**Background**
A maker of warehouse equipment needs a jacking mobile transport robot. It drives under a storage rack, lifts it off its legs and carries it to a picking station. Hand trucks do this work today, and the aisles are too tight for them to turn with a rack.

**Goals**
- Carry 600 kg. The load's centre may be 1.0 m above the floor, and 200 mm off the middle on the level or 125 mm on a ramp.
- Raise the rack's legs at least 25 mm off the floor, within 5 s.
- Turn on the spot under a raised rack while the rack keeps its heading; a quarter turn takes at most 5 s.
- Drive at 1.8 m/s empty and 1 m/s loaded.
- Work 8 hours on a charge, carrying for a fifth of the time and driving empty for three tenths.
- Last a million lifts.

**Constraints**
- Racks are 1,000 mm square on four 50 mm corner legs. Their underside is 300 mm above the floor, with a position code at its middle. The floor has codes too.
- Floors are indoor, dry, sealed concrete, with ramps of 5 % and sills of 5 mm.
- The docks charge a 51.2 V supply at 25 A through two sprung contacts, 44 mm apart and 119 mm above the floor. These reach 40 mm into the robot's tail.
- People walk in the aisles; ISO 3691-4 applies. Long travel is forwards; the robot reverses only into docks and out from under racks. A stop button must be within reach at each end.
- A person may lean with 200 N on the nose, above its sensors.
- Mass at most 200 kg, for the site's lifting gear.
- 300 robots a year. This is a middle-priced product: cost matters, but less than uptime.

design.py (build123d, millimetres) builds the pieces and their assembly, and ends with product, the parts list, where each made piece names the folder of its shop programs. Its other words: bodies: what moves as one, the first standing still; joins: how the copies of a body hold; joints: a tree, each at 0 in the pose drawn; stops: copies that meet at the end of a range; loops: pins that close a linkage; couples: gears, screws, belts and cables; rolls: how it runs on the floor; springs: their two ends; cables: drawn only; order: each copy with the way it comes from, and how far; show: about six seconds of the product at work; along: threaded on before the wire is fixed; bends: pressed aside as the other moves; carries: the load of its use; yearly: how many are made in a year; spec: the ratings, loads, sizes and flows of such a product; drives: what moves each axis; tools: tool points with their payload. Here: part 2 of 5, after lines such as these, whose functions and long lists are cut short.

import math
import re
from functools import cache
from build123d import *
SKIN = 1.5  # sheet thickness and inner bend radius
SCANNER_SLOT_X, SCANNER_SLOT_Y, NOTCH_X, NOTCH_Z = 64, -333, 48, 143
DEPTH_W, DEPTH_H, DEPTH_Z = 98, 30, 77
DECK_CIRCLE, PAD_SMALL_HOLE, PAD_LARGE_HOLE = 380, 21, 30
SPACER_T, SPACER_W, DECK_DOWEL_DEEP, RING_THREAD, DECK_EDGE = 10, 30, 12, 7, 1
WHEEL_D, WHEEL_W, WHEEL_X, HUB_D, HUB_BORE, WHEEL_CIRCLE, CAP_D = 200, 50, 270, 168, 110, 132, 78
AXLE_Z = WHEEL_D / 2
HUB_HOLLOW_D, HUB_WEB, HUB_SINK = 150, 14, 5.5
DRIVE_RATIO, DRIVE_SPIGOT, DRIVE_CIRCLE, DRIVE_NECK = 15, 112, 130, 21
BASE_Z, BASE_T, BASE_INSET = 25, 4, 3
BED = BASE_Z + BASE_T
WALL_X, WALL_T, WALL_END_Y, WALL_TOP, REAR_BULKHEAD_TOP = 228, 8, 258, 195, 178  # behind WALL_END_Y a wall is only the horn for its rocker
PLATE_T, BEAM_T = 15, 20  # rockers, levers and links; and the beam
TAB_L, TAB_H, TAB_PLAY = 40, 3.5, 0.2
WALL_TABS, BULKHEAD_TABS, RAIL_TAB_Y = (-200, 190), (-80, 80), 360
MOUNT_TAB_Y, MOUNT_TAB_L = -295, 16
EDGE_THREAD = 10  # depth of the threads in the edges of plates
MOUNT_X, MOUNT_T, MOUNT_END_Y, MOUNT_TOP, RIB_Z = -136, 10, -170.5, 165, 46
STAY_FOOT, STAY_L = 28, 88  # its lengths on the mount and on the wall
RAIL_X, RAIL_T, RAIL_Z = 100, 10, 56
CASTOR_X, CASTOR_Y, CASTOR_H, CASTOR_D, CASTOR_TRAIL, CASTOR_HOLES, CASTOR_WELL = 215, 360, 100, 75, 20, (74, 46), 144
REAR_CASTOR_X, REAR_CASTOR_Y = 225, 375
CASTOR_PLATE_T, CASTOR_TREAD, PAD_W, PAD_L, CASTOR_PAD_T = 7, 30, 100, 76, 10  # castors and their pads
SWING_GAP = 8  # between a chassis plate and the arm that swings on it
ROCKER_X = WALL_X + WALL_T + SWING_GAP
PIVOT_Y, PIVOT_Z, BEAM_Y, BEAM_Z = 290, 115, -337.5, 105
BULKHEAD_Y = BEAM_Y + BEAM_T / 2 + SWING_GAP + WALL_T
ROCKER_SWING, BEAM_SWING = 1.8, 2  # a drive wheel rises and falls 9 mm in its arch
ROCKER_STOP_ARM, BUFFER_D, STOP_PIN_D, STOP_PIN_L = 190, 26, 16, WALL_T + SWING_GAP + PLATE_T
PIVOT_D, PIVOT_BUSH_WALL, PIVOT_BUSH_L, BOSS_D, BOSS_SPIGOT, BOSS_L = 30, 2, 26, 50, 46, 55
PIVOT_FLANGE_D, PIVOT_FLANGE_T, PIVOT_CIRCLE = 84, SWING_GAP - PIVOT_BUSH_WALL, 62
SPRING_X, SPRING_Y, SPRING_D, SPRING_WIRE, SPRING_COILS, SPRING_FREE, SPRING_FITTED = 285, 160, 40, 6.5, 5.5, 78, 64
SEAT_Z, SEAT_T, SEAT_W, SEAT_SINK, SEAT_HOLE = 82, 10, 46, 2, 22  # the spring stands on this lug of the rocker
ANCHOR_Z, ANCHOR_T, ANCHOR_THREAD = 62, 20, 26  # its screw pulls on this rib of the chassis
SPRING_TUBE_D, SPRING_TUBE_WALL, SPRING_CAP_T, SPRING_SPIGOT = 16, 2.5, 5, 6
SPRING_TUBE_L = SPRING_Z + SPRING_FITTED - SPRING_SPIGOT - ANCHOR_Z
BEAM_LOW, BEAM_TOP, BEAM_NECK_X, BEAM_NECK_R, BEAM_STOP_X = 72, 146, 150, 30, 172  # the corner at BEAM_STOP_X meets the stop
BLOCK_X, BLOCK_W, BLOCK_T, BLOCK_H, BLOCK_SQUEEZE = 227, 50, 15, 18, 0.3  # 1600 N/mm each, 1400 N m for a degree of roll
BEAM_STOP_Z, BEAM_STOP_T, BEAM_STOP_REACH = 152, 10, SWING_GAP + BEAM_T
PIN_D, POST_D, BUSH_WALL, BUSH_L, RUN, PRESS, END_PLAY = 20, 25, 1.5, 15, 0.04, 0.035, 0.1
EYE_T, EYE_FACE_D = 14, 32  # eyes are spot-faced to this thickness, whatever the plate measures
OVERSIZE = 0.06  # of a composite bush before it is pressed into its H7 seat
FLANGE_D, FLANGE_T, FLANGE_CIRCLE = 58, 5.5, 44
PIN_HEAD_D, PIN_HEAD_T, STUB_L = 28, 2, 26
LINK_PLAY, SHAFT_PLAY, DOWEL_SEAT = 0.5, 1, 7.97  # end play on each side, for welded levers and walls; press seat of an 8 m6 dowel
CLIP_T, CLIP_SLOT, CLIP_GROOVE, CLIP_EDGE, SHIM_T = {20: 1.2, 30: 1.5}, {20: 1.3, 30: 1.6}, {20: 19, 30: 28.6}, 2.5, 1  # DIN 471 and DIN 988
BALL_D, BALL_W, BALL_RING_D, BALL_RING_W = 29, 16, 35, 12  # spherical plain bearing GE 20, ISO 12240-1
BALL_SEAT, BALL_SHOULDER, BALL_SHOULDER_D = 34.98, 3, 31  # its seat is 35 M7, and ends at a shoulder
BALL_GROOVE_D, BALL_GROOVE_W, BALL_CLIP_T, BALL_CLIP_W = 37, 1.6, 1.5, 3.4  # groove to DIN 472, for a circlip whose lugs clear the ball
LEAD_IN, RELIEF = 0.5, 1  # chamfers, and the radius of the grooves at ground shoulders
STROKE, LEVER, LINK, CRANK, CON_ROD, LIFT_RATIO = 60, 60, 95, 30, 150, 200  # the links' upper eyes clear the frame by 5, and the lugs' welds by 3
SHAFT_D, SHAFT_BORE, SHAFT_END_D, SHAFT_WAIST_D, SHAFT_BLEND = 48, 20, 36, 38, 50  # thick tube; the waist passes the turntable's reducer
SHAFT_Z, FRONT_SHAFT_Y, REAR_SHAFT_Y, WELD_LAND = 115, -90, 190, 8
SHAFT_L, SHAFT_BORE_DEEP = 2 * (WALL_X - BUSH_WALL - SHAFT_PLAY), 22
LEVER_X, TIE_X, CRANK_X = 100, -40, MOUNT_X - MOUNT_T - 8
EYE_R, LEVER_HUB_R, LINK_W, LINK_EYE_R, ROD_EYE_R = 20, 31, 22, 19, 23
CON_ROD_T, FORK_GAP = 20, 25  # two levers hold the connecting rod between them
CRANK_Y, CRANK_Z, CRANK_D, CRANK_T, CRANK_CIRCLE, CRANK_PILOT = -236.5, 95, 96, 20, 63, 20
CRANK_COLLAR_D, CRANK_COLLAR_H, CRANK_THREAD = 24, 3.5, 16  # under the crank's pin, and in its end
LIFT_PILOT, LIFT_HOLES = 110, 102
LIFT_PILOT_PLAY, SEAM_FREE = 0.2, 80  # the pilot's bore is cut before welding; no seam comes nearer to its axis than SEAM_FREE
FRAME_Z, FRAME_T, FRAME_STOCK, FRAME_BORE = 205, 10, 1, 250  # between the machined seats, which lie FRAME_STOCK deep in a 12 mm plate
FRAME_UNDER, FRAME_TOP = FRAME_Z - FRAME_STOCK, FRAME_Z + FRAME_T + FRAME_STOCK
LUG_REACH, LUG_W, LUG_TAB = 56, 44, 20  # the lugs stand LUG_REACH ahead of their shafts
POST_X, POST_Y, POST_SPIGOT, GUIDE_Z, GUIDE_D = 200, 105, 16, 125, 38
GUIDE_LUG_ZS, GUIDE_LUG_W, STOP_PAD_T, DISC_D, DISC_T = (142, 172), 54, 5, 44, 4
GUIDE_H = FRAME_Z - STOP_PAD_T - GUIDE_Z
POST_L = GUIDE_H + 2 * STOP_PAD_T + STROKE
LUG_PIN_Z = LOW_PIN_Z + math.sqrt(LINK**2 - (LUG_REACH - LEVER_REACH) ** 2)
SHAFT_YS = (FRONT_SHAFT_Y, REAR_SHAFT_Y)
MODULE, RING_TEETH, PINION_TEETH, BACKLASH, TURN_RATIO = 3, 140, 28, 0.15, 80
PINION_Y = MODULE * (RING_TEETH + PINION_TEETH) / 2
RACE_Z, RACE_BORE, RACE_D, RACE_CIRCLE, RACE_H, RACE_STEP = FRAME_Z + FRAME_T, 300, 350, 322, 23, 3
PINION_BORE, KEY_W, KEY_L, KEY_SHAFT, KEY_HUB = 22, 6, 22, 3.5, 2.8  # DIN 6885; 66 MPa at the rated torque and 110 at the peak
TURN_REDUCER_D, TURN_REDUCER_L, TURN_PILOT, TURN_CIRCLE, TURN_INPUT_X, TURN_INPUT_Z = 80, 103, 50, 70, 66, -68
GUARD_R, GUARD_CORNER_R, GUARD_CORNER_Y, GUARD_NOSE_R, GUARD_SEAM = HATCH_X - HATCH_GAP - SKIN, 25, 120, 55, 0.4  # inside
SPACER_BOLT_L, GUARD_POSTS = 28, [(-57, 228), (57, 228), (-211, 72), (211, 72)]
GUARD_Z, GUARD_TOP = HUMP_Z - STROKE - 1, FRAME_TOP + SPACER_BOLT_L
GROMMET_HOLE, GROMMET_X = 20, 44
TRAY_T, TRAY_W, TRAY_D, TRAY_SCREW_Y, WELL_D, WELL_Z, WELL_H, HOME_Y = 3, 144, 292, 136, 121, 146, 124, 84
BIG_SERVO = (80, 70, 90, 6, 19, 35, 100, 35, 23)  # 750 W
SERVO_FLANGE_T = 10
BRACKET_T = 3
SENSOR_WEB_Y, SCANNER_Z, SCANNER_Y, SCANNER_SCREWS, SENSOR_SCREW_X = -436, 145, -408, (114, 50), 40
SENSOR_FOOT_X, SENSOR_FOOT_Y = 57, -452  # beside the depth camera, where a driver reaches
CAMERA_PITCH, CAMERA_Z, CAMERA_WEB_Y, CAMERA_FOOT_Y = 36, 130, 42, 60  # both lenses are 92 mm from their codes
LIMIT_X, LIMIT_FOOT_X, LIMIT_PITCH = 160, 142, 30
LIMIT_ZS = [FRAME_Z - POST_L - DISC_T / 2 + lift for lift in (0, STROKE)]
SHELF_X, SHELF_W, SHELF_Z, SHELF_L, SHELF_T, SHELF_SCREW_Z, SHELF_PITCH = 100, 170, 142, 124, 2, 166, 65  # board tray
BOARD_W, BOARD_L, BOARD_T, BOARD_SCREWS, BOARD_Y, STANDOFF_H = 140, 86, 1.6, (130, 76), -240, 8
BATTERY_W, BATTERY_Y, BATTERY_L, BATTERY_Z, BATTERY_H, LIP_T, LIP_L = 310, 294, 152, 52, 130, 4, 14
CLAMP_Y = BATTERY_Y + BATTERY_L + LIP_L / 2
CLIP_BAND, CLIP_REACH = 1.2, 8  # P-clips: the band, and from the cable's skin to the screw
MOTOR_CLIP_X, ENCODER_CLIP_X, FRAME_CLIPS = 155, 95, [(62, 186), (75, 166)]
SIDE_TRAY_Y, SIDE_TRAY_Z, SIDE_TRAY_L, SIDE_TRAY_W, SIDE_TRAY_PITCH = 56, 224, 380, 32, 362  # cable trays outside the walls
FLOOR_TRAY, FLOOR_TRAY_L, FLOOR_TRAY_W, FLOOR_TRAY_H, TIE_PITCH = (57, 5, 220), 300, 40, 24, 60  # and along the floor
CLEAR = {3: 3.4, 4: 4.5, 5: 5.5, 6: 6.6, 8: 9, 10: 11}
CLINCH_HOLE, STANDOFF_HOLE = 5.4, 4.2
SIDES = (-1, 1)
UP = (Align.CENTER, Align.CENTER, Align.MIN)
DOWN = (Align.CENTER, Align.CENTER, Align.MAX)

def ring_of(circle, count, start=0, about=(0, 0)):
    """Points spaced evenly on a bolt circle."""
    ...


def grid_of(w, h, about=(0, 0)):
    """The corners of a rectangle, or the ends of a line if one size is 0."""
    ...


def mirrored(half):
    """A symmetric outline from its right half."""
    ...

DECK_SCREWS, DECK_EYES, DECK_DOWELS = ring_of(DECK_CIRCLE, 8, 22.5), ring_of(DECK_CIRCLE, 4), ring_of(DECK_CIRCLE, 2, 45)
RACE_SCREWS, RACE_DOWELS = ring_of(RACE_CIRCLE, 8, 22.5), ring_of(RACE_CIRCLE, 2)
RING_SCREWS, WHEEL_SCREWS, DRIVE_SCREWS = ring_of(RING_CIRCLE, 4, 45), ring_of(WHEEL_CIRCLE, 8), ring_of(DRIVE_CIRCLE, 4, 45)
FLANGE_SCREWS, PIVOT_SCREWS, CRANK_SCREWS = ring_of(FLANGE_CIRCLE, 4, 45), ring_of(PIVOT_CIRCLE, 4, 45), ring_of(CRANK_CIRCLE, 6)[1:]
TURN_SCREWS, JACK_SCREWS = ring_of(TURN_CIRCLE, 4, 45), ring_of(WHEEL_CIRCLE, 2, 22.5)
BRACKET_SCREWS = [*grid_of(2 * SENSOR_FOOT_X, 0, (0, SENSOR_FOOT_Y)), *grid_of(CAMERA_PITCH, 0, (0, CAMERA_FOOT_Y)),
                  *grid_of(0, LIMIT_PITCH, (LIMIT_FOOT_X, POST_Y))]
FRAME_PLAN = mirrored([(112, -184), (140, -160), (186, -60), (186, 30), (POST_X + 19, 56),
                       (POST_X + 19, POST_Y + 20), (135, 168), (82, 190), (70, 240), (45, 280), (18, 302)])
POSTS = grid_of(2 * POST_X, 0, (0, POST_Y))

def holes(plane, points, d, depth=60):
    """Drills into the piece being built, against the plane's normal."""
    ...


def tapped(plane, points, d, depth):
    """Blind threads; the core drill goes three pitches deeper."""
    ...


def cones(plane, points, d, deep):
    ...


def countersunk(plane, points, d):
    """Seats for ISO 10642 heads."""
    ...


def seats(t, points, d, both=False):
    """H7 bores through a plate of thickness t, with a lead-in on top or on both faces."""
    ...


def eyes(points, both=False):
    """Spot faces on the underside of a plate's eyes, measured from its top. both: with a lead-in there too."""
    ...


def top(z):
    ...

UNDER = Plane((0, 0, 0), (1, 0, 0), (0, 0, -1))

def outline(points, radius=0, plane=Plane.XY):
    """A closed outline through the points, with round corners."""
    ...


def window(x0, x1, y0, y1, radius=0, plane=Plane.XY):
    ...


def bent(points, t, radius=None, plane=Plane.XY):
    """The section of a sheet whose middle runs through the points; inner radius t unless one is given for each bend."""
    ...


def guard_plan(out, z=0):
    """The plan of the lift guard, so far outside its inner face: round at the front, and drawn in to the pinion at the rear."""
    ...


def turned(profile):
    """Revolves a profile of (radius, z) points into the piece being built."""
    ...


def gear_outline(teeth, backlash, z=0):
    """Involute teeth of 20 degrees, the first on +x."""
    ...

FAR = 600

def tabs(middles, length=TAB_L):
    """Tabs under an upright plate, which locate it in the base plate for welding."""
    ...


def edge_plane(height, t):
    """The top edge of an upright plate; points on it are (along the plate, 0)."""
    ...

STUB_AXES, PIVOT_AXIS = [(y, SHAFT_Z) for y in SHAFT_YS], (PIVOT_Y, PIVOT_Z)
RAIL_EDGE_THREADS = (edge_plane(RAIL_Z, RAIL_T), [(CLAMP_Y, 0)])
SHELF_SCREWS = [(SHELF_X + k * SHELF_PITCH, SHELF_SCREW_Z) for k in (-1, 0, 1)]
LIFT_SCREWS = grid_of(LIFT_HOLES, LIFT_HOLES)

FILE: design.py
def make_lift_mount():
    """Its edges are cut back beside the pilot, so that the seams keep away from the finished bore; the reducer is bolted through."""
    with BuildPart() as mount:
        with BuildSketch():
            add(window(BULKHEAD_Y, MOUNT_END_Y, BED, MOUNT_TOP))
            tabs([MOUNT_TAB_Y], MOUNT_TAB_L)
            with Locations((CRANK_Y, BED)):
                SlotOverall(2 * math.sqrt(SEAM_FREE**2 - (CRANK_Z - BED) ** 2), 6, mode=Mode.SUBTRACT)
            with Locations((BULKHEAD_Y, CRANK_Z)):
                SlotOverall(2 * math.sqrt(SEAM_FREE**2 - (CRANK_Y - BULKHEAD_Y) ** 2), 6, rotation=90, mode=Mode.SUBTRACT)
        extrude(amount=MOUNT_T)
        seats(MOUNT_T, [(CRANK_Y, CRANK_Z)], LIFT_PILOT + LIFT_PILOT_PLAY)
        holes(top(MOUNT_T), grid_of(LIFT_HOLES, LIFT_HOLES, (CRANK_Y, CRANK_Z)), CLEAR[8])
    return mount.part


def make_lift_stay():
    """Lies flush with the top of the lift mount, and is welded from above."""
    foot = MOUNT_X - MOUNT_T
    with BuildPart() as stay:
        extrude(outline([(foot, MOUNT_END_Y), (-WALL_X, MOUNT_END_Y), (-WALL_X, MOUNT_END_Y - STAY_L), (foot, MOUNT_END_Y - STAY_FOOT)]), WALL_T, dir=(0, 0, 1))
    return stay.part


def make_cross_rib():
    """Carries the rear end of the lift mount to both walls, under the connecting rod."""
    x, knee = MOUNT_X - MOUNT_T / 2, RIB_Z + 20
    with BuildPart() as rib:
        with BuildSketch():
            add(outline([(-WALL_X, BED), (WALL_X, BED), (WALL_X, RIB_Z), (x + 60, RIB_Z), (x + 12, knee), (x - 12, knee), (x - 22, RIB_Z), (-WALL_X, RIB_Z)]))
            tabs(BULKHEAD_TABS)
        extrude(amount=PLATE_T)
    return rib.part


def make_battery_rail():
    end, hook = CLAMP_Y + LIP_L / 2, RAIL_Z + LIP_T + 0.8
    with BuildPart() as rail:
        with BuildSketch():  # the battery's front lip slides under the hook
            add(outline([(WALL_END_Y, BED), (end, BED), (end, RAIL_Z - 2), (end - 2, RAIL_Z), (BATTERY_Y - 10, RAIL_Z), (BATTERY_Y - 10, hook),
                         (BATTERY_Y - 2, hook), (BATTERY_Y - 2, 74), (WALL_END_Y, 90)]))
            tabs([RAIL_TAB_Y])
            add(window(WALL_END_Y + 8, 330, 0, 48, 6), mode=Mode.SUBTRACT)  # for the fuses' leads
        extrude(amount=RAIL_T)
        tapped(*RAIL_EDGE_THREADS, 5, EDGE_THREAD)
    return rail.part


def make_battery_clamp():
    with BuildPart() as clamp:
        with BuildSketch():
            RectangleRounded(2 * RAIL_X + 30, LIP_L - 1, 3)
        extrude(amount=BASE_T)
        holes(top(BASE_T), grid_of(2 * RAIL_X, 0), CLEAR[5])
    return clamp.part


# ==== Suspension
ARM_Z = CASTOR_H + CASTOR_PAD_T  # the arms stand on the castor pads


def buffer_hole(arm, swing):
    return round(BUFFER_D + 2 * arm * math.radians(swing))


def make_rocker():
    tail = REAR_CASTOR_Y + PAD_L / 2 - 8
    with BuildPart() as rocker:
        with BuildSketch():
            add(outline([(10, 46), (110, 76), (PIVOT_Y + 15, 76), (REAR_CASTOR_Y - PAD_L / 2 - 4, ARM_Z), (tail, ARM_Z), (tail, ARM_Z + 20),
                         (PIVOT_Y + 25, 154), (10, 154)], 5))
            with Locations((0, AXLE_Z)):
                Circle(DRIVE_CIRCLE / 2 + 11)
            with Locations(*grid_of(CASTOR_HOLES[1], 0, (REAR_CASTOR_Y, ARM_Z))):  # beside the castor's threads
                Circle(6, mode=Mode.SUBTRACT)
            with Locations((PIVOT_Y - ROCKER_STOP_ARM, PIVOT_Z)):
                Circle(buffer_hole(ROCKER_STOP_ARM, ROCKER_SWING) / 2, mode=Mode.SUBTRACT)
        extrude(amount=PLATE_T)
        seats(PLATE_T, [(0, AXLE_Z)], DRIVE_SPIGOT, both=True)
        holes(top(PLATE_T), [PIVOT_AXIS], BOSS_SPIGOT + TAB_PLAY)
        holes(top(PLATE_T), [(y, AXLE_Z + z) for y, z in DRIVE_SCREWS], CLEAR[8])
    return rocker.part


def make_spring_seat():
    """Drawn about the spring; the rocker lies toward -x."""
    with BuildPart() as seat:
        with BuildSketch():
            Circle(SEAT_W / 2)
            add(window(ROCKER_X + PLATE_T - SPRING_X, 0, -SEAT_W / 2, SEAT_W / 2))
        extrude(amount=SEAT_T)
        holes(top(SEAT_T), [(0, 0)], SEAT_HOLE)
        holes(top(SEAT_T), [(0, 0)], SPRING_D + 1, SEAT_SINK)
    return seat.part


ANCHOR_EDGE_THREAD = (edge_plane(ANCHOR_Z, ANCHOR_T), [(SPRING_X, 0)])


def make_spring_anchor():
    with BuildPart() as anchor:
        extrude(window(WALL_X + WALL_T, SPRING_X + ANCHOR_T / 2, BED, ANCHOR_Z), ANCHOR_T)
        tapped(*ANCHOR_EDGE_THREAD, 10, ANCHOR_THREAD)
    return anchor.part


def make_spring_tube():
    """The screw is driven home on this tube, and so sets the spring's length."""
    with BuildPart() as tube:
        Cylinder(SPRING_TUBE_D / 2, SPRING_TUBE_L, align=UP)
        holes(top(SPRING_TUBE_L), [(0, 0)], SPRING_TUBE_D - 2 * SPRING_TUBE_WALL, SPRING_TUBE_L)
    return tube.part


def spring_cap_profile():
    return [*nose_end(SPRING_D - 2 * SPRING_WIRE - 1, -SPRING_SPIGOT), (SPRING_D / 2 - SPRING_WIRE - 0.5, 0), (SPRING_D / 2, 0),
            (SPRING_D / 2, SPRING_CAP_T), (0, SPRING_CAP_T)]


def make_spring_cap():
    with BuildPart() as cap:
        turned(spring_cap_profile())
        holes(top(SPRING_CAP_T), [(0, 0)], CLEAR[10])
    return cap.part


def make_rocker_spring():
    with BuildPart() as spring:
        Cylinder(SPRING_D / 2, SPRING_FITTED, align=UP)
        holes(top(SPRING_FITTED), [(0, 0)], SPRING_D - 2 * SPRING_WIRE, SPRING_FITTED)
    return spring.part


BLOCK_Z = BEAM_STOP_Z - BLOCK_H + BLOCK_SQUEEZE


def make_beam():
    """Rises toward its ends, so that it keeps its depth up to the castor pads."""
    end = CASTOR_X + PAD_W / 2 - 8
    with BuildPart() as beam:
        with BuildSketch() as plan:
            add(outline(mirrored([(40, BEAM_LOW), (BEAM_NECK_X - 28, 86), (BEAM_NECK_X, ARM_Z), (end, ARM_Z), (end, BLOCK_Z),
                                  (BLOCK_X - BLOCK_W / 2 - 3, BLOCK_Z), (BEAM_STOP_X, BEAM_TOP), (120, BEAM_TOP), (70, 138)])))
            fillet([v for v in plan.vertices() if abs(abs(v.X) - BEAM_NECK_X) < 1], BEAM_NECK_R)
        extrude(amount=BEAM_T, dir=(0, 0, 1))
        holes(top(BEAM_T), [(0, BEAM_Z)], BOSS_SPIGOT + TAB_PLAY)
        holes(top(BEAM_T), [(0, BEAM_Z)], BOSS_D + TAB_PLAY, BEAM_T - PLATE_T)
    return beam.part


def make_beam_stop():
    """Hooks round a front corner of the chassis. It carries a block, and ends the beam's swing if that is squeezed flat."""
    front, wall, out = BULKHEAD_Y - WALL_T, WALL_X + WALL_T, BLOCK_X + BLOCK_W / 2
    with BuildPart() as stop:
        with BuildSketch():
            add(window(BEAM_STOP_X - 4, out, front - BEAM_STOP_REACH, front))
            add(window(wall, out, front, front + out - wall))
        extrude(amount=BEAM_STOP_T)
    return stop.part


BOSS_BORE = PIVOT_D + 2 * PIVOT_BUSH_WALL


def pivot_boss_profile():
    r, spigot, c = BOSS_D / 2, BOSS_SPIGOT / 2, LEAD_IN
    return [*nose_end(BOSS_SPIGOT, 0), (spigot, PLATE_T), (r, PLATE_T), (r, BOSS_L - c), (r - c, BOSS_L), (0, BOSS_L)]


def make_pivot_boss():
    with BuildPart() as boss:
        turned(pivot_boss_profile())
        seats(BOSS_L, [(0, 0)], BOSS_BORE, both=True)
    return boss.part


def make_castor_pad():
    with BuildPart() as pad:
        with BuildSketch():
            RectangleRounded(PAD_W, PAD_L, 8)
        extrude(amount=CASTOR_PAD_T)
        holes(top(CASTOR_PAD_T), grid_of(*CASTOR_HOLES), 8)
    return pad.part


def make_stop_pin():
    with BuildPart() as pin:
        Cylinder(STOP_PIN_D / 2, STOP_PIN_L, align=UP)
    return pin.part


def clip_end(d, z):
    """The end of a journal of nominal diameter d: a circlip groove from z, and a lead-in."""
    r, g, end = (d - RUN) / 2, CLIP_GROOVE[d] / 2, z + CLIP_SLOT[d] + CLIP_EDGE
    return [(r, z), (g, z), (g, z + CLIP_SLOT[d]), (r, z + CLIP_SLOT[d]), (r, end - LEAD_IN), (r - LEAD_IN, end), (0, end)]


def relieved(reliefs):
    """Half-round grooves at (radius, z), where the grinding wheel runs out."""
    for r, z in reliefs:
        with BuildSketch(Plane.XZ) as groove:
            with Locations((r + RELIEF, z)):
                SlotCenterToCenter(2 * RELIEF, 2 * RELIEF)
        revolve(groove.sketch, Axis.Z, mode=Mode.SUBTRACT)


def nose_end(d, z):
    return [(0, z), (d / 2 - LEAD_IN, z), (d / 2, z + LEAD_IN)]


PIVOT_SHIM_Z = SWING_GAP + BOSS_L + PIVOT_BUSH_WALL + END_PLAY
PIVOT_GROOVE_Z = PIVOT_SHIM_Z + SHIM_T
PIVOT_RELIEF, STUB_RELIEF = ((PIVOT_D - RUN) / 2, PIVOT_FLANGE_T + RELIEF), ((PIN_D - RUN) / 2, -RELIEF)


def pivot_pin_profile():
    """The long end carries the arm; the short one pilots the flange in its plate."""
    r, stub, flange = (PIVOT_D - RUN) / 2, (PIN_D - RUN) / 2, PIVOT_FLANGE_D / 2
    return [*nose_end(2 * stub, -WALL_T), (stub, 0), (flange, 0), (flange, PIVOT_FLANGE_T), (r, PIVOT_FLANGE_T), *clip_end(PIVOT_D, PIVOT_GROOVE_Z)]


def make_pivot_pin():
    with BuildPart() as pin:
        turned(pivot_pin_profile())
        relieved([PIVOT_RELIEF, STUB_RELIEF])
        countersunk(top(PIVOT_FLANGE_T), PIVOT_SCREWS, 8)
    return pin.part


# ==== Lift
POST_RELIEF, FORK_RELIEF = ((POST_SPIGOT - RUN) / 2, RELIEF), ((PIN_D - RUN) / 2, RELIEF)
PIN_RELIEF = ((PIN_D + PRESS) / 2, RELIEF - EYE_T)


def stub_pin_profile():
    r = (PIN_D - RUN) / 2
    return [*nose_end(2 * r, -STUB_L), (r, 0), (FLANGE_D / 2, 0), (FLANGE_D / 2, FLANGE_T), (0, FLANGE_T)]


def make_stub_pin():
    with BuildPart() as pin:
        turned(stub_pin_profile())
        relieved([STUB_RELIEF])
        countersunk(top(FLANGE_T), FLANGE_SCREWS, 5)
    return pin.part


LINK_FACE = LINK_PLAY + BUSH_WALL  # from the plate that holds a pin to the link on it
PIN_GROOVE_Z, PIN_STEP_Z = LINK_FACE + EYE_T + LINK_PLAY, -0.5


def link_pin_profile():
    """Pressed in from behind its plate, and shut in by its head and the circlip."""
    r, head, back = (PIN_D + PRESS) / 2, PIN_HEAD_D / 2, -EYE_T - PIN_HEAD_T
    return [(0, back), (head, back), (head, -EYE_T), (r, -EYE_T), (r, PIN_STEP_Z), ((PIN_D - RUN) / 2, PIN_STEP_Z), *clip_end(PIN_D, PIN_GROOVE_Z)]


def make_link_pin():
    with BuildPart() as pin:
        turned(link_pin_profile())
        relieved([PIN_RELIEF])
    return pin.part


FORK_SHIM_Z = EYE_T + FORK_GAP + PLATE_T
FORK_GROOVE_Z = FORK_SHIM_Z + SHIM_T + END_PLAY


def fork_pin_profile():
    head = PIN_HEAD_D / 2
    return [(0, -PIN_HEAD_T), (head, -PIN_HEAD_T), (head, 0), ((PIN_D - RUN) / 2, 0), *clip_end(PIN_D, FORK_GROOVE_Z)]


def make_fork_pin():
    with BuildPart() as pin:
        turned(fork_pin_profile())
        relieved([FORK_RELIEF])
    return pin.part


def blend(d):
    """The length in which the shaft's blend falls from the levers' seats to this diameter."""
    return math.sqrt(SHAFT_BLEND**2 - (SHAFT_BLEND - (SHAFT_D - d) / 2) ** 2)


SHAFT_WAIST = (TIE_X + WELD_LAND, LEVER_X - WELD_LAND)
SHAFT_SEATS = (CRANK_X - 2 * PLATE_T - FORK_GAP - WELD_LAND + 2, LEVER_X + PLATE_T + WELD_LAND)  # the outer ends of the levers' seats


def make_rock_shaft():
    """Full size wherever a lever is welded on; +z points to the robot's left."""
    r, end, waist, half = SHAFT_D / 2, SHAFT_END_D / 2, SHAFT_WAIST_D / 2, SHAFT_L / 2
    (first, last), (low, high) = SHAFT_SEATS, SHAFT_WAIST
    with BuildPart() as shaft:
        with BuildSketch(Plane.XZ):
            with BuildLine():
                Polyline((r, low), (r, first), (end + 2, first), (end, first - 2), (end, 1 - half), (end - 1, -half), (SHAFT_BORE / 2, -half),
                         (SHAFT_BORE / 2, half), (end - 1, half), (end, half - 1), (end, last + blend(SHAFT_END_D)))
                RadiusArc((end, last + blend(SHAFT_END_D)), (r, last), -SHAFT_BLEND)
                Line((r, last), (r, high))
                fall = RadiusArc((r, high), (waist, high - blend(SHAFT_WAIST_D)), -SHAFT_BLEND)
                neck = Line(fall @ 1, (waist, low + blend(SHAFT_WAIST_D)))
                RadiusArc(neck @ 1, (r, low), -SHAFT_BLEND)
            make_face()
        revolve(axis=Axis.Z)
        for face in (top(half), UNDER.offset(half)):
            holes(face, [(0, 0)], PIN_D + 2 * BUSH_WALL, SHAFT_BORE_DEEP)
            cones(face, [(0, 0)], PIN_D + 2 * BUSH_WALL + 2 * LEAD_IN, LEAD_IN)
    return shaft.part


def make_lever():
    lean = math.asin((LEVER_HUB_R - EYE_R) / LEVER)
    hub, eye = ((x + r * math.sin(lean), r * math.cos(lean)) for x, r in ((0, LEVER_HUB_R), (LEVER, EYE_R)))
    with BuildPart() as lever:
        with BuildSketch():
            with BuildLine():
                ThreePointArc(hub, (-LEVER_HUB_R, 0), (hub[0], -hub[1]))
                Line((hub[0], -hub[1]), (eye[0], -eye[1]))
                ThreePointArc((eye[0], -eye[1]), (LEVER + EYE_R, 0), eye)
                Line(eye, hub)
            make_face()
            Circle((SHAFT_D + TAB_PLAY) / 2, mode=Mode.SUBTRACT)
        extrude(amount=PLATE_T, dir=(0, 0, 1))
        seats(PLATE_T, [(LEVER, 0)], PIN_D)
        eyes([(LEVER, 0)], both=True)
    return lever.part


def rod_plan(length, eye, width):
    with BuildSketch() as plan:
        add(window(0, length, -width / 2, width / 2))
        with Locations((0, 0), (length, 0)):
            Circle(eye)
        fillet([v for v in plan.vertices() if abs(abs(v.Y) - width / 2) < 0.01], 20)
    return plan.sketch


def rod(length):
    """A flat link with a seat for a bush at each end."""
    with BuildPart() as link:
        extrude(rod_plan(length, LINK_EYE_R, LINK_W), PLATE_T)
        seats(PLATE_T, [(0, 0), (length, 0)], PIN_D + 2 * BUSH_WALL)
        eyes([(0, 0), (length, 0)])
    return link.part


def make_lift_link():
    return rod(LINK)


def make_tie_rod():
    return rod(REAR_SHAFT_Y - FRONT_SHAFT_Y)


BALL_GROOVE_Z = BALL_SHOULDER + BALL_RING_W


def make_connecting_rod():
    """Each bearing is pressed down onto a shoulder, and shut in by a circlip."""
    ends = [(0, 0), (CON_ROD, 0)]
    with BuildPart() as link:
        extrude(rod_plan(CON_ROD, ROD_EYE_R, CON_ROD_T), CON_ROD_T)
        holes(top(CON_ROD_T), ends, BALL_SHOULDER_D)
        holes(top(CON_ROD_T), ends, BALL_SEAT, CON_ROD_T - BALL_SHOULDER)
        holes(top(BALL_GROOVE_Z + BALL_GROOVE_W), ends, BALL_GROOVE_D, BALL_GROOVE_W)
        cones(top(CON_ROD_T), ends, BALL_SEAT + 2 * LEAD_IN, LEAD_IN)
    return link.part


CRANK_PIN_D, CRANK_PIN_END = PIN_D - 0.02, CRANK_T + CRANK_COLLAR_H + BALL_W - 0.5  # the end washer clamps the bearing


def make_crank():
    """Disc and pin are one piece."""
    with BuildPart() as crank:
        Cylinder(CRANK_D / 2, CRANK_T, align=UP)
        with Locations((CRANK, 0, 0)):
            Cylinder(CRANK_COLLAR_D / 2, CRANK_T + CRANK_COLLAR_H, align=UP)
            Cylinder(CRANK_PIN_D / 2, CRANK_PIN_END, align=UP)
        chamfer(crank.edges().group_by(Axis.Z)[-1], LEAD_IN)
        holes(top(CRANK_T), [(0, 0)], CRANK_PILOT)
        cones(UNDER, [(0, 0)], CRANK_PILOT + 2 * LEAD_IN, LEAD_IN)
        countersunk(top(CRANK_T), CRANK_SCREWS, 8)
        tapped(top(CRANK_PIN_END), [(CRANK, 0)], 8, CRANK_THREAD)
    return crank.part


TRAY_SCREWS = grid_of(0, 2 * TRAY_SCREW_Y)
FRAME_THREADS = [*TRAY_SCREWS, *FRAME_CLIPS, *GUARD_POSTS]
RING_SEAT, POST_SEAT_D, TURN_SEAT_D = (RACE_BORE - 2, RACE_D + 2), GUIDE_D + 4, TURN_REDUCER_D + 4  # faced after welding


def make_lifting_frame():
    """z = 0 is the level of the seats on the underside."""
    high = FRAME_T + FRAME_STOCK
    with BuildPart() as frame:
        with BuildSketch(top(-FRAME_STOCK)):
            add(outline(FRAME_PLAN, 15))
            Circle(FRAME_BORE / 2, mode=Mode.SUBTRACT)
            with Locations(*[(side * (LEVER_X + PLATE_T / 2), y - LUG_REACH) for side in SIDES for y in SHAFT_YS]):
                Rectangle(PLATE_T + TAB_PLAY, LUG_TAB + TAB_PLAY, mode=Mode.SUBTRACT)
        extrude(amount=high + FRAME_STOCK, dir=(0, 0, 1))
        with BuildSketch(top(FRAME_T)):
            Circle(RING_SEAT[1] / 2)
            Circle(RING_SEAT[0] / 2, mode=Mode.SUBTRACT)
        extrude(amount=FRAME_STOCK, mode=Mode.SUBTRACT)
        holes(top(0), POSTS, POST_SEAT_D)
        holes(top(0), [(0, PINION_Y)], TURN_SEAT_D)
        holes(top(high), RACE_SCREWS, 8)
        holes(top(high), RACE_DOWELS, DOWEL_SEAT)
        holes(top(high), FRAME_THREADS, 4)
        seats(high, POSTS, POST_SPIGOT)
        seats(high, [(0, PINION_Y)], TURN_PILOT)
        countersunk(top(high), [(x, y + PINION_Y) for x, y in TURN_SCREWS], 6)
    return frame.part


def make_frame_lug():
    drop = FRAME_UNDER - LUG_PIN_Z
    with BuildPart() as lug:
        with BuildSketch():
            Circle(EYE_R)
            add(outline([(0, -EYE_R), (drop, -LUG_W / 2), (drop, LUG_W / 2), (0, EYE_R)]))
            add(window(drop, drop + FRAME_T, -LUG_TAB / 2, LUG_TAB / 2))
        extrude(amount=PLATE_T, dir=(0, 0, 1))
        seats(PLATE_T, [(0, 0)], PIN_D)
        eyes([(0, 0)], both=True)
    return lug.part


POST_THREADS, POST_END = {8: 20, 6: 15}, FRAME_T + FRAME_STOCK - 0.5


def guide_post_profile():
    r, spigot, end = (POST_D - RUN) / 2, (POST_SPIGOT - RUN) / 2, POST_END
    return [*nose_end(2 * r, -POST_L), (r, 0), (spigot, 0), (spigot, end - LEAD_IN), (spigot - LEAD_IN, end), (0, end)]


def make_guide_post():
    with BuildPart() as post:
        turned(guide_post_profile())
        relieved([POST_RELIEF])
        tapped(top(POST_END), [(0, 0)], 8, POST_THREADS[8])
        tapped(UNDER.offset(POST_L), [(0, 0)], 6, POST_THREADS[6])
    return post.part


GUIDE_BORE = POST_D + 2 * BUSH_WALL


def make_guide_sleeve():
    """Welded to its wall by two lugs; both sleeves are then bored in one set-up, upright and at the posts' distance."""
    with BuildPart() as sleeve:
        Cylinder(GUIDE_D / 2, GUIDE_H, align=UP)
        holes(top(GUIDE_H), [(0, 0)], GUIDE_BORE, GUIDE_H)
        seats(GUIDE_H, [(0, 0)], GUIDE_BORE, both=True)
    return sleeve.part


def make_guide_lug():
    back = WALL_X - POST_X
    with BuildPart() as lug:
        with BuildSketch():
            add(window(0, back, -GUIDE_LUG_W / 2, GUIDE_LUG_W / 2))
            add(window(back, back + WALL_T - 2, -LUG_TAB / 2, LUG_TAB / 2))
            Circle((GUIDE_D + TAB_PLAY) / 2, mode=Mode.SUBTRACT)
        extrude(amount=WALL_T)
    return lug.part


def make_stop_pad():
    """Gives way if the crank overruns to a dead centre, 0.8 mm on, where a steel stop would jam it."""
    with BuildPart() as pad:
        Cylinder(GUIDE_D / 2, STOP_PAD_T, align=UP)
        holes(top(STOP_PAD_T), [(0, 0)], GUIDE_BORE)
    return pad.part


def make_trigger_disc():
    with BuildPart() as disc:
        Cylinder(DISC_D / 2, DISC_T, align=UP)
        holes(top(DISC_T), [(0, 0)], CLEAR[6])
    return disc.part


# ==== Turntable
def make_pinion():
    with BuildPart() as pinion:
        extrude(gear_outline(PINION_TEETH, BACKLASH), RACE_H)
        seats(RACE_H, [(0, 0)], PINION_BORE, both=True)
        extrude(window(0, PINION_BORE / 2 + KEY_HUB, -KEY_W / 2, KEY_W / 2), RACE_H, mode=Mode.SUBTRACT)
    return pinion.part

def make_lift_guard():
    with BuildPart() as guard:
        with BuildSketch():
            add(guard_plan(SKIN))
            add(guard_plan(0), mode=Mode.SUBTRACT)
            add(window(0, FAR, POST_Y / 2, POST_Y / 2 + GUARD_SEAM), mode=Mode.SUBTRACT)  # welded shut
        extrude(amount=GUARD_TOP - GUARD_Z, dir=(0, 0, 1))
    return guard.part


def make_guard_lid():
    with BuildPart() as lid:
        extrude(guard_plan(SKIN), SKIN, dir=(0, 0, 1))
        holes(top(SKIN), [(0, 0)], DECK_CIRCLE + SPACER_W + 4)  # round the deck's spacer
        holes(top(SKIN), GUARD_POSTS, CLEAR[4])
        holes(top(SKIN), [(0, PINION_Y)], 13)  # round the head of the pinion's screw
    return lid.part


def make_camera_tray():
    with BuildPart() as tray:
        with BuildSketch():
            Circle(TRAY_D / 2)
            Rectangle(TRAY_W, TRAY_D, mode=Mode.INTERSECT)
        extrude(amount=TRAY_T)
        holes(top(TRAY_T), TRAY_SCREWS, CLEAR[4])
        holes(top(TRAY_T), [(0, HOME_Y)], 8.5)
        holes(top(TRAY_T), [(0, 0)], WELL_D + TAB_PLAY)
    return tray.part


def make_camera_well():
    with BuildPart() as well:
        Cylinder(WELL_D / 2, WELL_H, align=UP)
        holes(top(WELL_H), [(0, 0)], WELL_D - 2 * SKIN, WELL_H)
    return well.part


def make_well_floor():
    with BuildPart() as floor:
        Cylinder(WELL_D / 2 + 2, TRAY_T, align=UP)
        holes(top(TRAY_T), grid_of(0, CAMERA_PITCH), CLEAR[4])
        holes(top(TRAY_T), [(GROMMET_X, 0)], GROMMET_HOLE)
    return floor.part


# ==== Brackets
def make_sensor_bracket():
    web, foot, shelf = SENSOR_WEB_Y + BRACKET_T / 2, BED + BRACKET_T / 2, SCANNER_Z - BRACKET_T / 2
    with BuildPart() as bracket:
        extrude(bent([(SENSOR_FOOT_Y - 7, foot), (web, foot), (web, shelf), (SCANNER_SLOT_Y - 12, shelf)], BRACKET_T, plane=Plane.YZ),
                SCANNER_SLOT_X, both=True)
        holes(top(BED + BRACKET_T), BRACKET_SCREWS[:2], CLEAR[4], 5)
        holes(Plane.XZ.offset(-SENSOR_WEB_Y), grid_of(2 * SENSOR_SCREW_X, 0, (0, DEPTH_Z)), CLEAR[4], 5)
        holes(Plane.XZ.offset(-SENSOR_WEB_Y), [(0, DEPTH_Z)], 18, 5)
        holes(top(SCANNER_Z), SCANNER_HOLES, CLINCH_HOLE, 5)
    return bracket.part


SCANNER_HOLES = grid_of(*SCANNER_SCREWS, (0, SCANNER_Y + 15))


def make_camera_bracket():
    foot, roof = BED + BRACKET_T / 2, CAMERA_Z + BRACKET_T / 2
    with BuildPart() as bracket:
        extrude(bent([(CAMERA_FOOT_Y + 8, foot), (CAMERA_WEB_Y, foot), (CAMERA_WEB_Y, roof), (-20, roof)], BRACKET_T, plane=Plane.YZ), 28, both=True)
        holes(top(BED + BRACKET_T), BRACKET_SCREWS[2:4], CLEAR[4], 5)
        holes(top(CAMERA_Z + BRACKET_T), grid_of(CAMERA_PITCH, 0), CLEAR[4], 5)
    return bracket.part


def make_switch_bracket():
    foot, web = BED + BRACKET_T / 2, LIMIT_X - BRACKET_T / 2
    with BuildPart() as bracket:
        extrude(bent([(LIMIT_FOOT_X - 8, foot), (web, foot), (web, LIMIT_ZS[1] + 12)], BRACKET_T, plane=Plane.XZ.offset(-POST_Y)),
                LIMIT_PITCH / 2 + 7, both=True)
        holes(top(BED + BRACKET_T), BRACKET_SCREWS[4:], CLEAR[4], 5)
        holes(Plane.YZ.offset(LIMIT_X), [(POST_Y, z) for z in LIMIT_ZS], 8.5, 5)
    return bracket.part


def tie_slots(length, across, middle, plane=Plane.XY):
    """Pairs of slots for cable ties, along x."""
    with BuildSketch(plane) as slots:
        with Locations((0, middle)), GridLocations(TIE_PITCH, across, int(length / TIE_PITCH), 2):
            SlotOverall(8, 3)
    return slots.sketch


SIDE_TRAY_DROP = 20  # from the screws to the floor


def make_side_tray():
    """The wall is y = 0."""
    wall, lip, floor = -SKIN / 2, SKIN / 2 - SIDE_TRAY_W, SKIN / 2
    with BuildPart() as tray:
        extrude(bent([(wall, SIDE_TRAY_DROP + 10), (wall, floor), (lip, floor), (lip, 13)], SKIN, plane=Plane.YZ), SIDE_TRAY_L / 2, both=True)
        holes(Plane.XZ.offset(SKIN), grid_of(SIDE_TRAY_PITCH, 0, (0, SIDE_TRAY_DROP)), CLEAR[4], 5)
        extrude(tie_slots(SIDE_TRAY_L, 12, -SIDE_TRAY_W / 2), SKIN, mode=Mode.SUBTRACT)
    return tray.part


def make_floor_tray():
    side, floor = (FLOOR_TRAY_W - SKIN) / 2, SKIN / 2
    with BuildPart() as tray:
        extrude(bent(mirrored([(side, FLOOR_TRAY_H), (side, floor)]), SKIN, plane=Plane.YZ), FLOOR_TRAY_L / 2, both=True)
        holes(top(SKIN), grid_of(FLOOR_TRAY[2], 0), CLEAR[4], 5)
        extrude(tie_slots(FLOOR_TRAY_L, 8, FLOOR_TRAY_H / 2 + 2, Plane.XZ), FLOOR_TRAY_W, both=True, mode=Mode.SUBTRACT)
    return tray.part


BOARD_HOLES = grid_of(*BOARD_SCREWS) + grid_of(0, BOARD_SCREWS[1])
PLUG_XS, PLUG_Y = (-55, -40, -25, -10, 10, 25, 40, 55), 30  # two rows of sockets on the board


def make_board_tray():
    y, z = BULKHEAD_Y + SHELF_T / 2, SHELF_Z + SHELF_T / 2
    with BuildPart() as tray:
        extrude(bent([(y, SHELF_SCREW_Z + 9), (y, z), (BULKHEAD_Y + SHELF_L, z)], SHELF_T, plane=Plane.YZ.offset(SHELF_X)), SHELF_W / 2, both=True)
        holes(Plane.XZ.offset(-BULKHEAD_Y), SHELF_SCREWS, CLEAR[5], 5)
        holes(top(SHELF_Z + SHELF_T), [(SHELF_X + x, BOARD_Y + y) for x, y in BOARD_HOLES], STANDOFF_HOLE, 5)
    return tray.part


def make_interface_board():
    with BuildPart() as board:
        with BuildSketch():
            Rectangle(BOARD_W, BOARD_L)
        extrude(amount=BOARD_T)
        holes(top(BOARD_T), BOARD_HOLES, 3.2)
    return board.part


# ==== Bought: fasteners and bearings
def hex_socket(z, across, deep):
    with BuildSketch(top(z)) as key:
        RegularPolygon(across / 2, 6, major_radius=False)
    extrude(key.sketch, -deep, mode=Mode.SUBTRACT)


def shank(d, length):
    tip = min(0.12 * d, 0.6)
    return [(0, -length), (d / 2 - tip, -length), (d / 2, tip - length)]


@cache
def make_cap_screw(d, length):  # ISO 4762
    head = {3: 5.5, 4: 7, 5: 8.5, 6: 10, 8: 13, 10: 16}[d] / 2
    with BuildPart() as screw:
        turned([*shank(d, length), (d / 2, 0), (head, 0), (head, 0.9 * d), (head - 0.1 * d, d), (0, d)])
        hex_socket(d, {3: 2.5, 4: 3, 5: 4, 6: 5, 8: 6, 10: 8}[d], 0.55 * d)
    return screw.part


@cache
def make_sems_screw():  # ISO 4762 M4 x 8 with a captive spring washer; z = 0 is under the washer
    with BuildPart() as screw:
        turned([*shank(4, 7), (2, 0), (4.5, 0), (4.5, 1), (3.5, 1), (3.5, 4.6), (3.1, 5), (0, 5)])
        hex_socket(5, 3, 2.2)
    return screw.part


@cache
def make_button_screw(d, length):  # ISO 7380
    with BuildPart() as screw:
        turned([*shank(d, length), (d / 2, 0), (0.95 * d, 0), (0.95 * d, 0.08 * d), (0.8 * d, 0.3 * d), (0.4 * d, 0.55 * d), (0, 0.55 * d)])
        hex_socket(0.55 * d, {3: 2, 4: 2.5, 8: 5}[d], 0.35 * d)
    return screw.part


@cache
def make_countersunk_screw(d, length):  # ISO 10642
    with BuildPart() as screw:
        turned([*shank(d, length), (d / 2, -0.62 * d), (1.12 * d, 0), (0, 0)])
        hex_socket(0, {5: 3, 6: 4, 8: 5}[d], 0.44 * d)
    return screw.part


@cache
def make_washer(bore, d, t):
    with BuildPart() as washer:
        Cylinder(d / 2, t, align=UP)
        holes(top(t), [(0, 0)], bore)
    return washer.part


@cache
def make_nut(d, across, t):
    with BuildPart() as nut:
        with BuildSketch():
            RegularPolygon(across / 2, 6, major_radius=False)
            Circle(d / 2, mode=Mode.SUBTRACT)
        extrude(amount=t)
    return nut.part


def make_clinch_nut():
    with BuildPart() as nut:
        turned([(2, -0.9), (CLINCH_HOLE / 2, -0.9), (CLINCH_HOLE / 2, 0), (3.95, 0), (3.95, 2), (2, 2)])
    return nut.part


def make_dowel(length):  # ISO 2338, 8 mm
    with BuildPart() as pin:
        turned([(0, 0), (3.2, 0), (4, 0.8), (4, length - 0.8), (3.2, length), (0, length)])
    return pin.part


def make_flanged_bush(d, wall, length, flange):  # ISO 3547, composite
    r, out, end = d / 2, (d + OVERSIZE) / 2 + wall, wall - length
    with BuildPart() as bush:
        turned([(r, end), (out - 0.2, end), (out, end + 0.6), (out, 0), (flange / 2, 0), (flange / 2, wall), (r + 0.8, wall), (r, wall - 0.8)])
    return bush.part


def make_bearing_ball():
    with BuildPart() as ball:
        Sphere(BALL_D / 2)
        Cylinder(BALL_D, BALL_W, mode=Mode.INTERSECT)
        holes(top(BALL_W), [(0, 0)], PIN_D)
    return ball.part


def make_bearing_ring():
    with BuildPart() as ring:
        Cylinder(BALL_RING_D / 2, BALL_RING_W)
        chamfer(ring.edges().filter_by(GeomType.CIRCLE), 0.3)
        Sphere((BALL_D + RUN) / 2, mode=Mode.SUBTRACT)
    return ring.part


def make_circlip(d):  # DIN 471
    inner, wide, lug = CLIP_GROOVE[d] / 2, {20: 2.6, 30: 3.5}[d], {20: 4, 30: 5}[d]
    with BuildPart() as clip:
        with BuildSketch():
            with Locations((0, 0.2 * wide)):
                Circle(inner + 0.8 * wide)
            add(window(-6, 6, -inner - lug, 0, 1.5))
            Circle(inner, mode=Mode.SUBTRACT)
            add(window(-2, 2, -d, 0), mode=Mode.SUBTRACT)
        extrude(amount=CLIP_T[d])
        holes(top(CLIP_T[d]), grid_of(8, 0, (0, 2.3 - inner - lug)), 2)
    return clip.part


def make_bearing_clip():
    """A bore circlip with its lugs turned outward: the inner edge is round."""
    r = BALL_GROOVE_D / 2
    with BuildPart() as clip:
        with BuildSketch():
            Circle(r)
            Circle(r - BALL_CLIP_W, mode=Mode.SUBTRACT)
            add(window(-4, 4, -2 * r, 0), mode=Mode.SUBTRACT)
        extrude(amount=BALL_CLIP_T)
        holes(top(BALL_CLIP_T), grid_of(12, 0, (0, -15.3)), 1.5)
    return clip.part


def make_key():  # DIN 6885 B
    with BuildPart() as key:
        Box(KEY_L, KEY_W, KEY_W, align=UP)
    return key.part


def make_buffer():
    r, bore = BUFFER_D / 2, (STOP_PIN_D + TAB_PLAY) / 2
    with BuildPart() as buffer:
        turned([(bore, 0), (r, 0), (r, PLATE_T - 1), (r - 1, PLATE_T), (bore, PLATE_T)])
    return buffer.part


def make_beam_block():
    with BuildPart() as block:
        Box(BLOCK_W, BLOCK_T, BLOCK_H, align=DOWN)
    return block.part


@cache
def make_hex_spacer():  # M4 x 28 + 8
    with BuildPart() as spacer:
        with BuildSketch():
            RegularPolygon(3.5, 6, major_radius=False)
        extrude(amount=SPACER_BOLT_L)
        turned([*shank(4, 8), (2, 0), (0, 0)])
        holes(top(SPACER_BOLT_L), [(0, 0)], 4, 8)
    return spacer.part


@cache
def make_p_clip(d):
    """Drawn shut, about its screw; the cable runs along y on the -x side."""
    r, x = d / 2 + CLIP_BAND, -d / 2 - CLIP_REACH
    with BuildPart() as clip:
        with BuildSketch(Plane.XZ):
            add(window(x, 5, 0, 2 * CLIP_BAND))
            with Locations((x, r)):
                Circle(r)
                Circle(d / 2, mode=Mode.SUBTRACT)
        extrude(amount=5, both=True)
        holes(top(2 * CLIP_BAND), [(0, 0)], 4.4)
    return clip.part


def make_grommet():
    r, bore = GROMMET_HOLE / 2, GROMMET_HOLE / 2 - 2.5
    with BuildPart() as grommet:
        turned([(bore, -3), (r - 1, -3), (r + 0.8, -0.6), (r + 0.8, 0), (r, 0), (r, TRAY_T), (r + 2.5, TRAY_T), (r + 2, TRAY_T + 2), (bore, TRAY_T + 2)])
    return grommet.part


def make_inner_race():
    r = RACE_D / 2 - 0.1
    with BuildPart() as race:
        turned([(RACE_BORE / 2, 0), (r, 0), (r, 8), (r - 4, 12), (r, 16), (r, RACE_H - 1), (RACE_BORE / 2, RACE_H - 1)])
        holes(top(RACE_H), RACE_SCREWS, CLEAR[8])
        holes(top(RACE_H), RACE_SCREWS, 14, RACE_H - RACE_SEAT)
        holes(UNDER, RACE_DOWELS, 8, 11)
    return race.part


RACE_SEAT = 11  # under the heads of the inner race's screws


def make_outer_race():
    r, high = RACE_D / 2, RACE_STEP + RACE_H
    with BuildPart() as race:
        extrude(gear_outline(RING_TEETH, 0, RACE_STEP), RACE_H)
        holes(top(high), [(0, 0)], RACE_D)
        turned([(r + 1, 7), (r - 4, 12), (r + 1, 17)])
        holes(top(high), DECK_SCREWS, 8, 20)
        holes(top(high), DECK_DOWELS, 8, 10)
    return race.part


# ==== Bought: castors. The plate's top is z = 0, and the wheels trail toward +y.
CASTOR_AXLE = (0, CASTOR_TRAIL, CASTOR_D / 2 - CASTOR_H)


def make_castor_plate():
    t = CASTOR_PLATE_T
    with BuildPart() as plate:
        extrude(window(-47, 47, -33, 33, 8), -t)
        turned([(0, -t), (29, -t), (29, -13), (8, -13), (8, -20.2), (12, -20.2), (12, -23), (0, -23)])  # upper race and king pin
        holes(top(0), grid_of(*CASTOR_HOLES), CLEAR[8], t)
    return plate.part


def make_castor_fork():
    with BuildPart() as fork:
        turned([(0, -13.05), (30, -13.05), (30, -21), (14, -25), (0, -25)])
        extrude(outline([(-24, -21), (28, -21), (CASTOR_TRAIL + 14, -76), (CASTOR_TRAIL - 14, -76)], 3, Plane.YZ), 6.8, both=True)
        revolve(outline([(0, -12), (8.05, -12), (8.05, -20.1), (12.1, -20.1), (12.1, -23.1), (0, -23.1)], plane=Plane.XZ), Axis.Z, mode=Mode.SUBTRACT)
        holes(Plane.YZ.offset(20), [CASTOR_AXLE[1:]], 15.1)
    return fork.part


def make_castor_wheels():
    r, out = CASTOR_D / 2, 7 + CASTOR_TREAD
    half = [(7.5, 7), (r - 2, 7), (r, 9), (r, out - 2), (r - 2, out), (r - 8, out), (r - 10, out - 4), (12, out - 4), (12, out), (0, out)]
    with BuildPart() as wheels:
        turned([*[(x, -z) for x, z in reversed(half)], *half])
    return wheels.part


# ==== Bought: servo motors. The flange's face is z = 0, and the plugs lie toward +y.
def servo_screws(servo):
    return ring_of(servo[2], 4, 45)


def servo_section(servo, z):
    """Square, with the corners cut back for the screws."""
    with BuildSketch(top(z)) as section:
        Rectangle(servo[0], servo[0])
        Rectangle(servo[2] - 2.2 * servo[3], servo[2] - 2.2 * servo[3], rotation=45, mode=Mode.INTERSECT)
    return section.sketch


@cache
def make_stator(servo):
    size, pilot, _, screw, shaft, _, long, _, _ = servo
    with BuildPart() as stator:
        extrude(window(-size / 2, size / 2, -size / 2, size / 2, 5), -SERVO_FLANGE_T)
        extrude(servo_section(servo, 0), -long)
        Cylinder(pilot / 2 - 0.02, 3, align=UP)
        extrude(window(-12, 12, size / 2, size / 2 + 12, 2, top(-long + 4)), 26)  # plug for power and brake
        holes(top(0), servo_screws(servo), CLEAR[screw], SERVO_FLANGE_T)
        holes(top(3), [(0, 0)], shaft + 0.1, long + 3)
        holes(top(-16), [(0, 0)], size / 2 + 0.6, long - 28)
    return stator.part


@cache
def make_rotor(servo):
    size, _, _, _, shaft, reach, long, brake, _ = servo
    r, core, end = shaft / 2, size / 4, -long - brake
    with BuildPart() as rotor:
        turned([(0, end), (r, end), (r, 12.1 - long), (core, 12.1 - long), (core, -16.1), (r, -16.1), (r, reach - 0.5), (r - 0.5, reach), (0, reach)])
    return rotor.part


@cache
def make_brake(servo):
    with BuildPart() as brake:
        extrude(servo_section(servo, -servo[6]), -servo[7])
        holes(top(-servo[6]), [(0, 0)], servo[4] + 0.1)
    return brake.part


@cache
def make_encoder(servo):
    r, z, long = servo[2] / 2 - 1.3 * servo[3], -servo[6] - servo[7], servo[8]
    with BuildPart() as cover:
        turned([(0, z - long), (r - 4, z - long), (r, z - long + 4), (r, z), (r - 8, z), (r - 8, z - 2), (0, z - 2)])
        extrude(window(-9, 9, r - 4, servo[0] / 2 + 10, 2, top(z - long + 5)), long - 7)  # plug
    return cover.part


# ==== Bought: reducers. z = 0 is the face that seats on the robot, and the output points to +z.
HUB_WALL = 11  # of a reducer's clamping hub


def hub_screw_seat(servo):
    """Under the head of the screw that shuts the clamping hub; z = 0 is the motor's flange."""
    return Plane((servo[4] / 2 + 4.5, 4, 13), (1, 0, 0), (0, 1, 0))


def input_room(motor, servo, length):
    """Pilot recess and threads for a servo whose flange lies at the place given, room for the hub, and a way in for the hex key."""
    face = Plane(motor * Rot(180, 0, 0))
    holes(face, [(0, 0)], servo[1], 4)
    holes(face, servo_screws(servo), servo[3], 13)
    holes(face, [(0, 0)], servo[4] + 2 * HUB_WALL + 0.1, servo[5] + 4.1)
    holes(face, [(0, 0)], 12.1, length + 1)
    holes(Plane(motor * hub_screw_seat(servo).offset(60).location), [(0, 0)], 8)


@cache
def make_input_shaft(servo, length):
    """A reducer's clamping hub and sun shaft; z = 0 is the motor's flange."""
    r, hub, deep = servo[4] / 2, servo[4] / 2 + HUB_WALL, servo[5]
    with BuildPart() as shaft:
        turned([(r, 5), (hub, 5), (hub, deep + 4), (6, deep + 4), (6, length), (0, length), (0, deep + 1), (r, deep + 1)])
        extrude(window(-hub, hub, -0.5, 0.5, plane=top(5)), 16, mode=Mode.SUBTRACT)
        seat = hub_screw_seat(servo)
        holes(seat.offset(20), [(0, 0)], 7.5, 20)
        holes(seat, [(0, 0)], CLEAR[4], 4)
        holes(seat, [(0, 0)], 4, 30)
    return shaft.part


WHEEL_SEAT = WHEEL_X + WHEEL_W - HUB_WEB - ROCKER_X - PLATE_T
DRIVE_AXLE_L, LIFT_REDUCER_L = 40, 140


def make_wheel_reducer_case():
    r = DRIVE_SPIGOT / 2 - 0.02
    with BuildPart() as case:
        turned([*nose_end(2 * r, -DRIVE_NECK), (r, 0), (74, 0), (74, 10), (45, 10), (45, DRIVE_AXLE_L), (0, DRIVE_AXLE_L)])
        input_room(Pos(0, 0, -DRIVE_NECK), BIG_SERVO, DRIVE_NECK + DRIVE_AXLE_L)
        holes(top(10), DRIVE_SCREWS, 8, 10)
    return case.part


def make_wheel_reducer_output():
    r, cap, end = HUB_BORE / 2 - 0.02, CAP_D / 2, WHEEL_SEAT + HUB_WEB - 1
    with BuildPart() as output:
        turned([(45.05, 11), (66, 11), (66, 30), (73, 30), (73, WHEEL_SEAT), (r, WHEEL_SEAT), (r, WHEEL_SEAT + 5), (cap, WHEEL_SEAT + 5), (cap, end - 2),
                (cap - 2, end), (0, end), (0, DRIVE_AXLE_L + 0.1), (45.05, DRIVE_AXLE_L + 0.1)])
        holes(top(WHEEL_SEAT), WHEEL_SCREWS, 5, 12)
    return output.part


def make_lift_reducer_case():
    with BuildPart() as case:
        extrude(window(-62, 62, -62, 62, 6), -10)
        Cylinder(LIFT_PILOT / 2 - 0.02, MOUNT_T, align=UP)
        Cylinder(58, LIFT_REDUCER_L - 22, align=DOWN)
        extrude(window(-44, 44, -44, 44, 6, top(-LIFT_REDUCER_L)), 22)
        holes(top(0), LIFT_SCREWS, CLEAR[8], 10)
        holes(top(MOUNT_T), [(0, 0)], 85.1, MOUNT_T + 25.1)
        input_room(Pos(0, 0, -LIFT_REDUCER_L), BIG_SERVO, LIFT_REDUCER_L - 25)
    return case.part


LIFT_FLANGE_Z = MOUNT_X - CRANK_X + PLATE_T - CRANK_T


def make_lift_reducer_output():
    r = CRANK_PILOT / 2 - 0.02
    with BuildPart() as output:
        turned([(0, -25), (42.5, -25), (42.5, LIFT_FLANGE_Z), (r, LIFT_FLANGE_Z), (r, LIFT_FLANGE_Z + 7), (r - 1, LIFT_FLANGE_Z + 8), (0, LIFT_FLANGE_Z + 8)])
        holes(top(LIFT_FLANGE_Z), CRANK_SCREWS, 8, 18)
    return output.part


TURN_MOTOR_SEAT = Plane((TURN_INPUT_X, 0, TURN_INPUT_Z), (0, 1, 0), (1, 0, 0))
PINION_SEAT = FRAME_T + RACE_STEP
KEY_SEAT = Plane((PINION_BORE / 2 - KEY_SHAFT, 0, PINION_SEAT + RACE_H / 2), (0, 0, 1), (1, 0, 0))
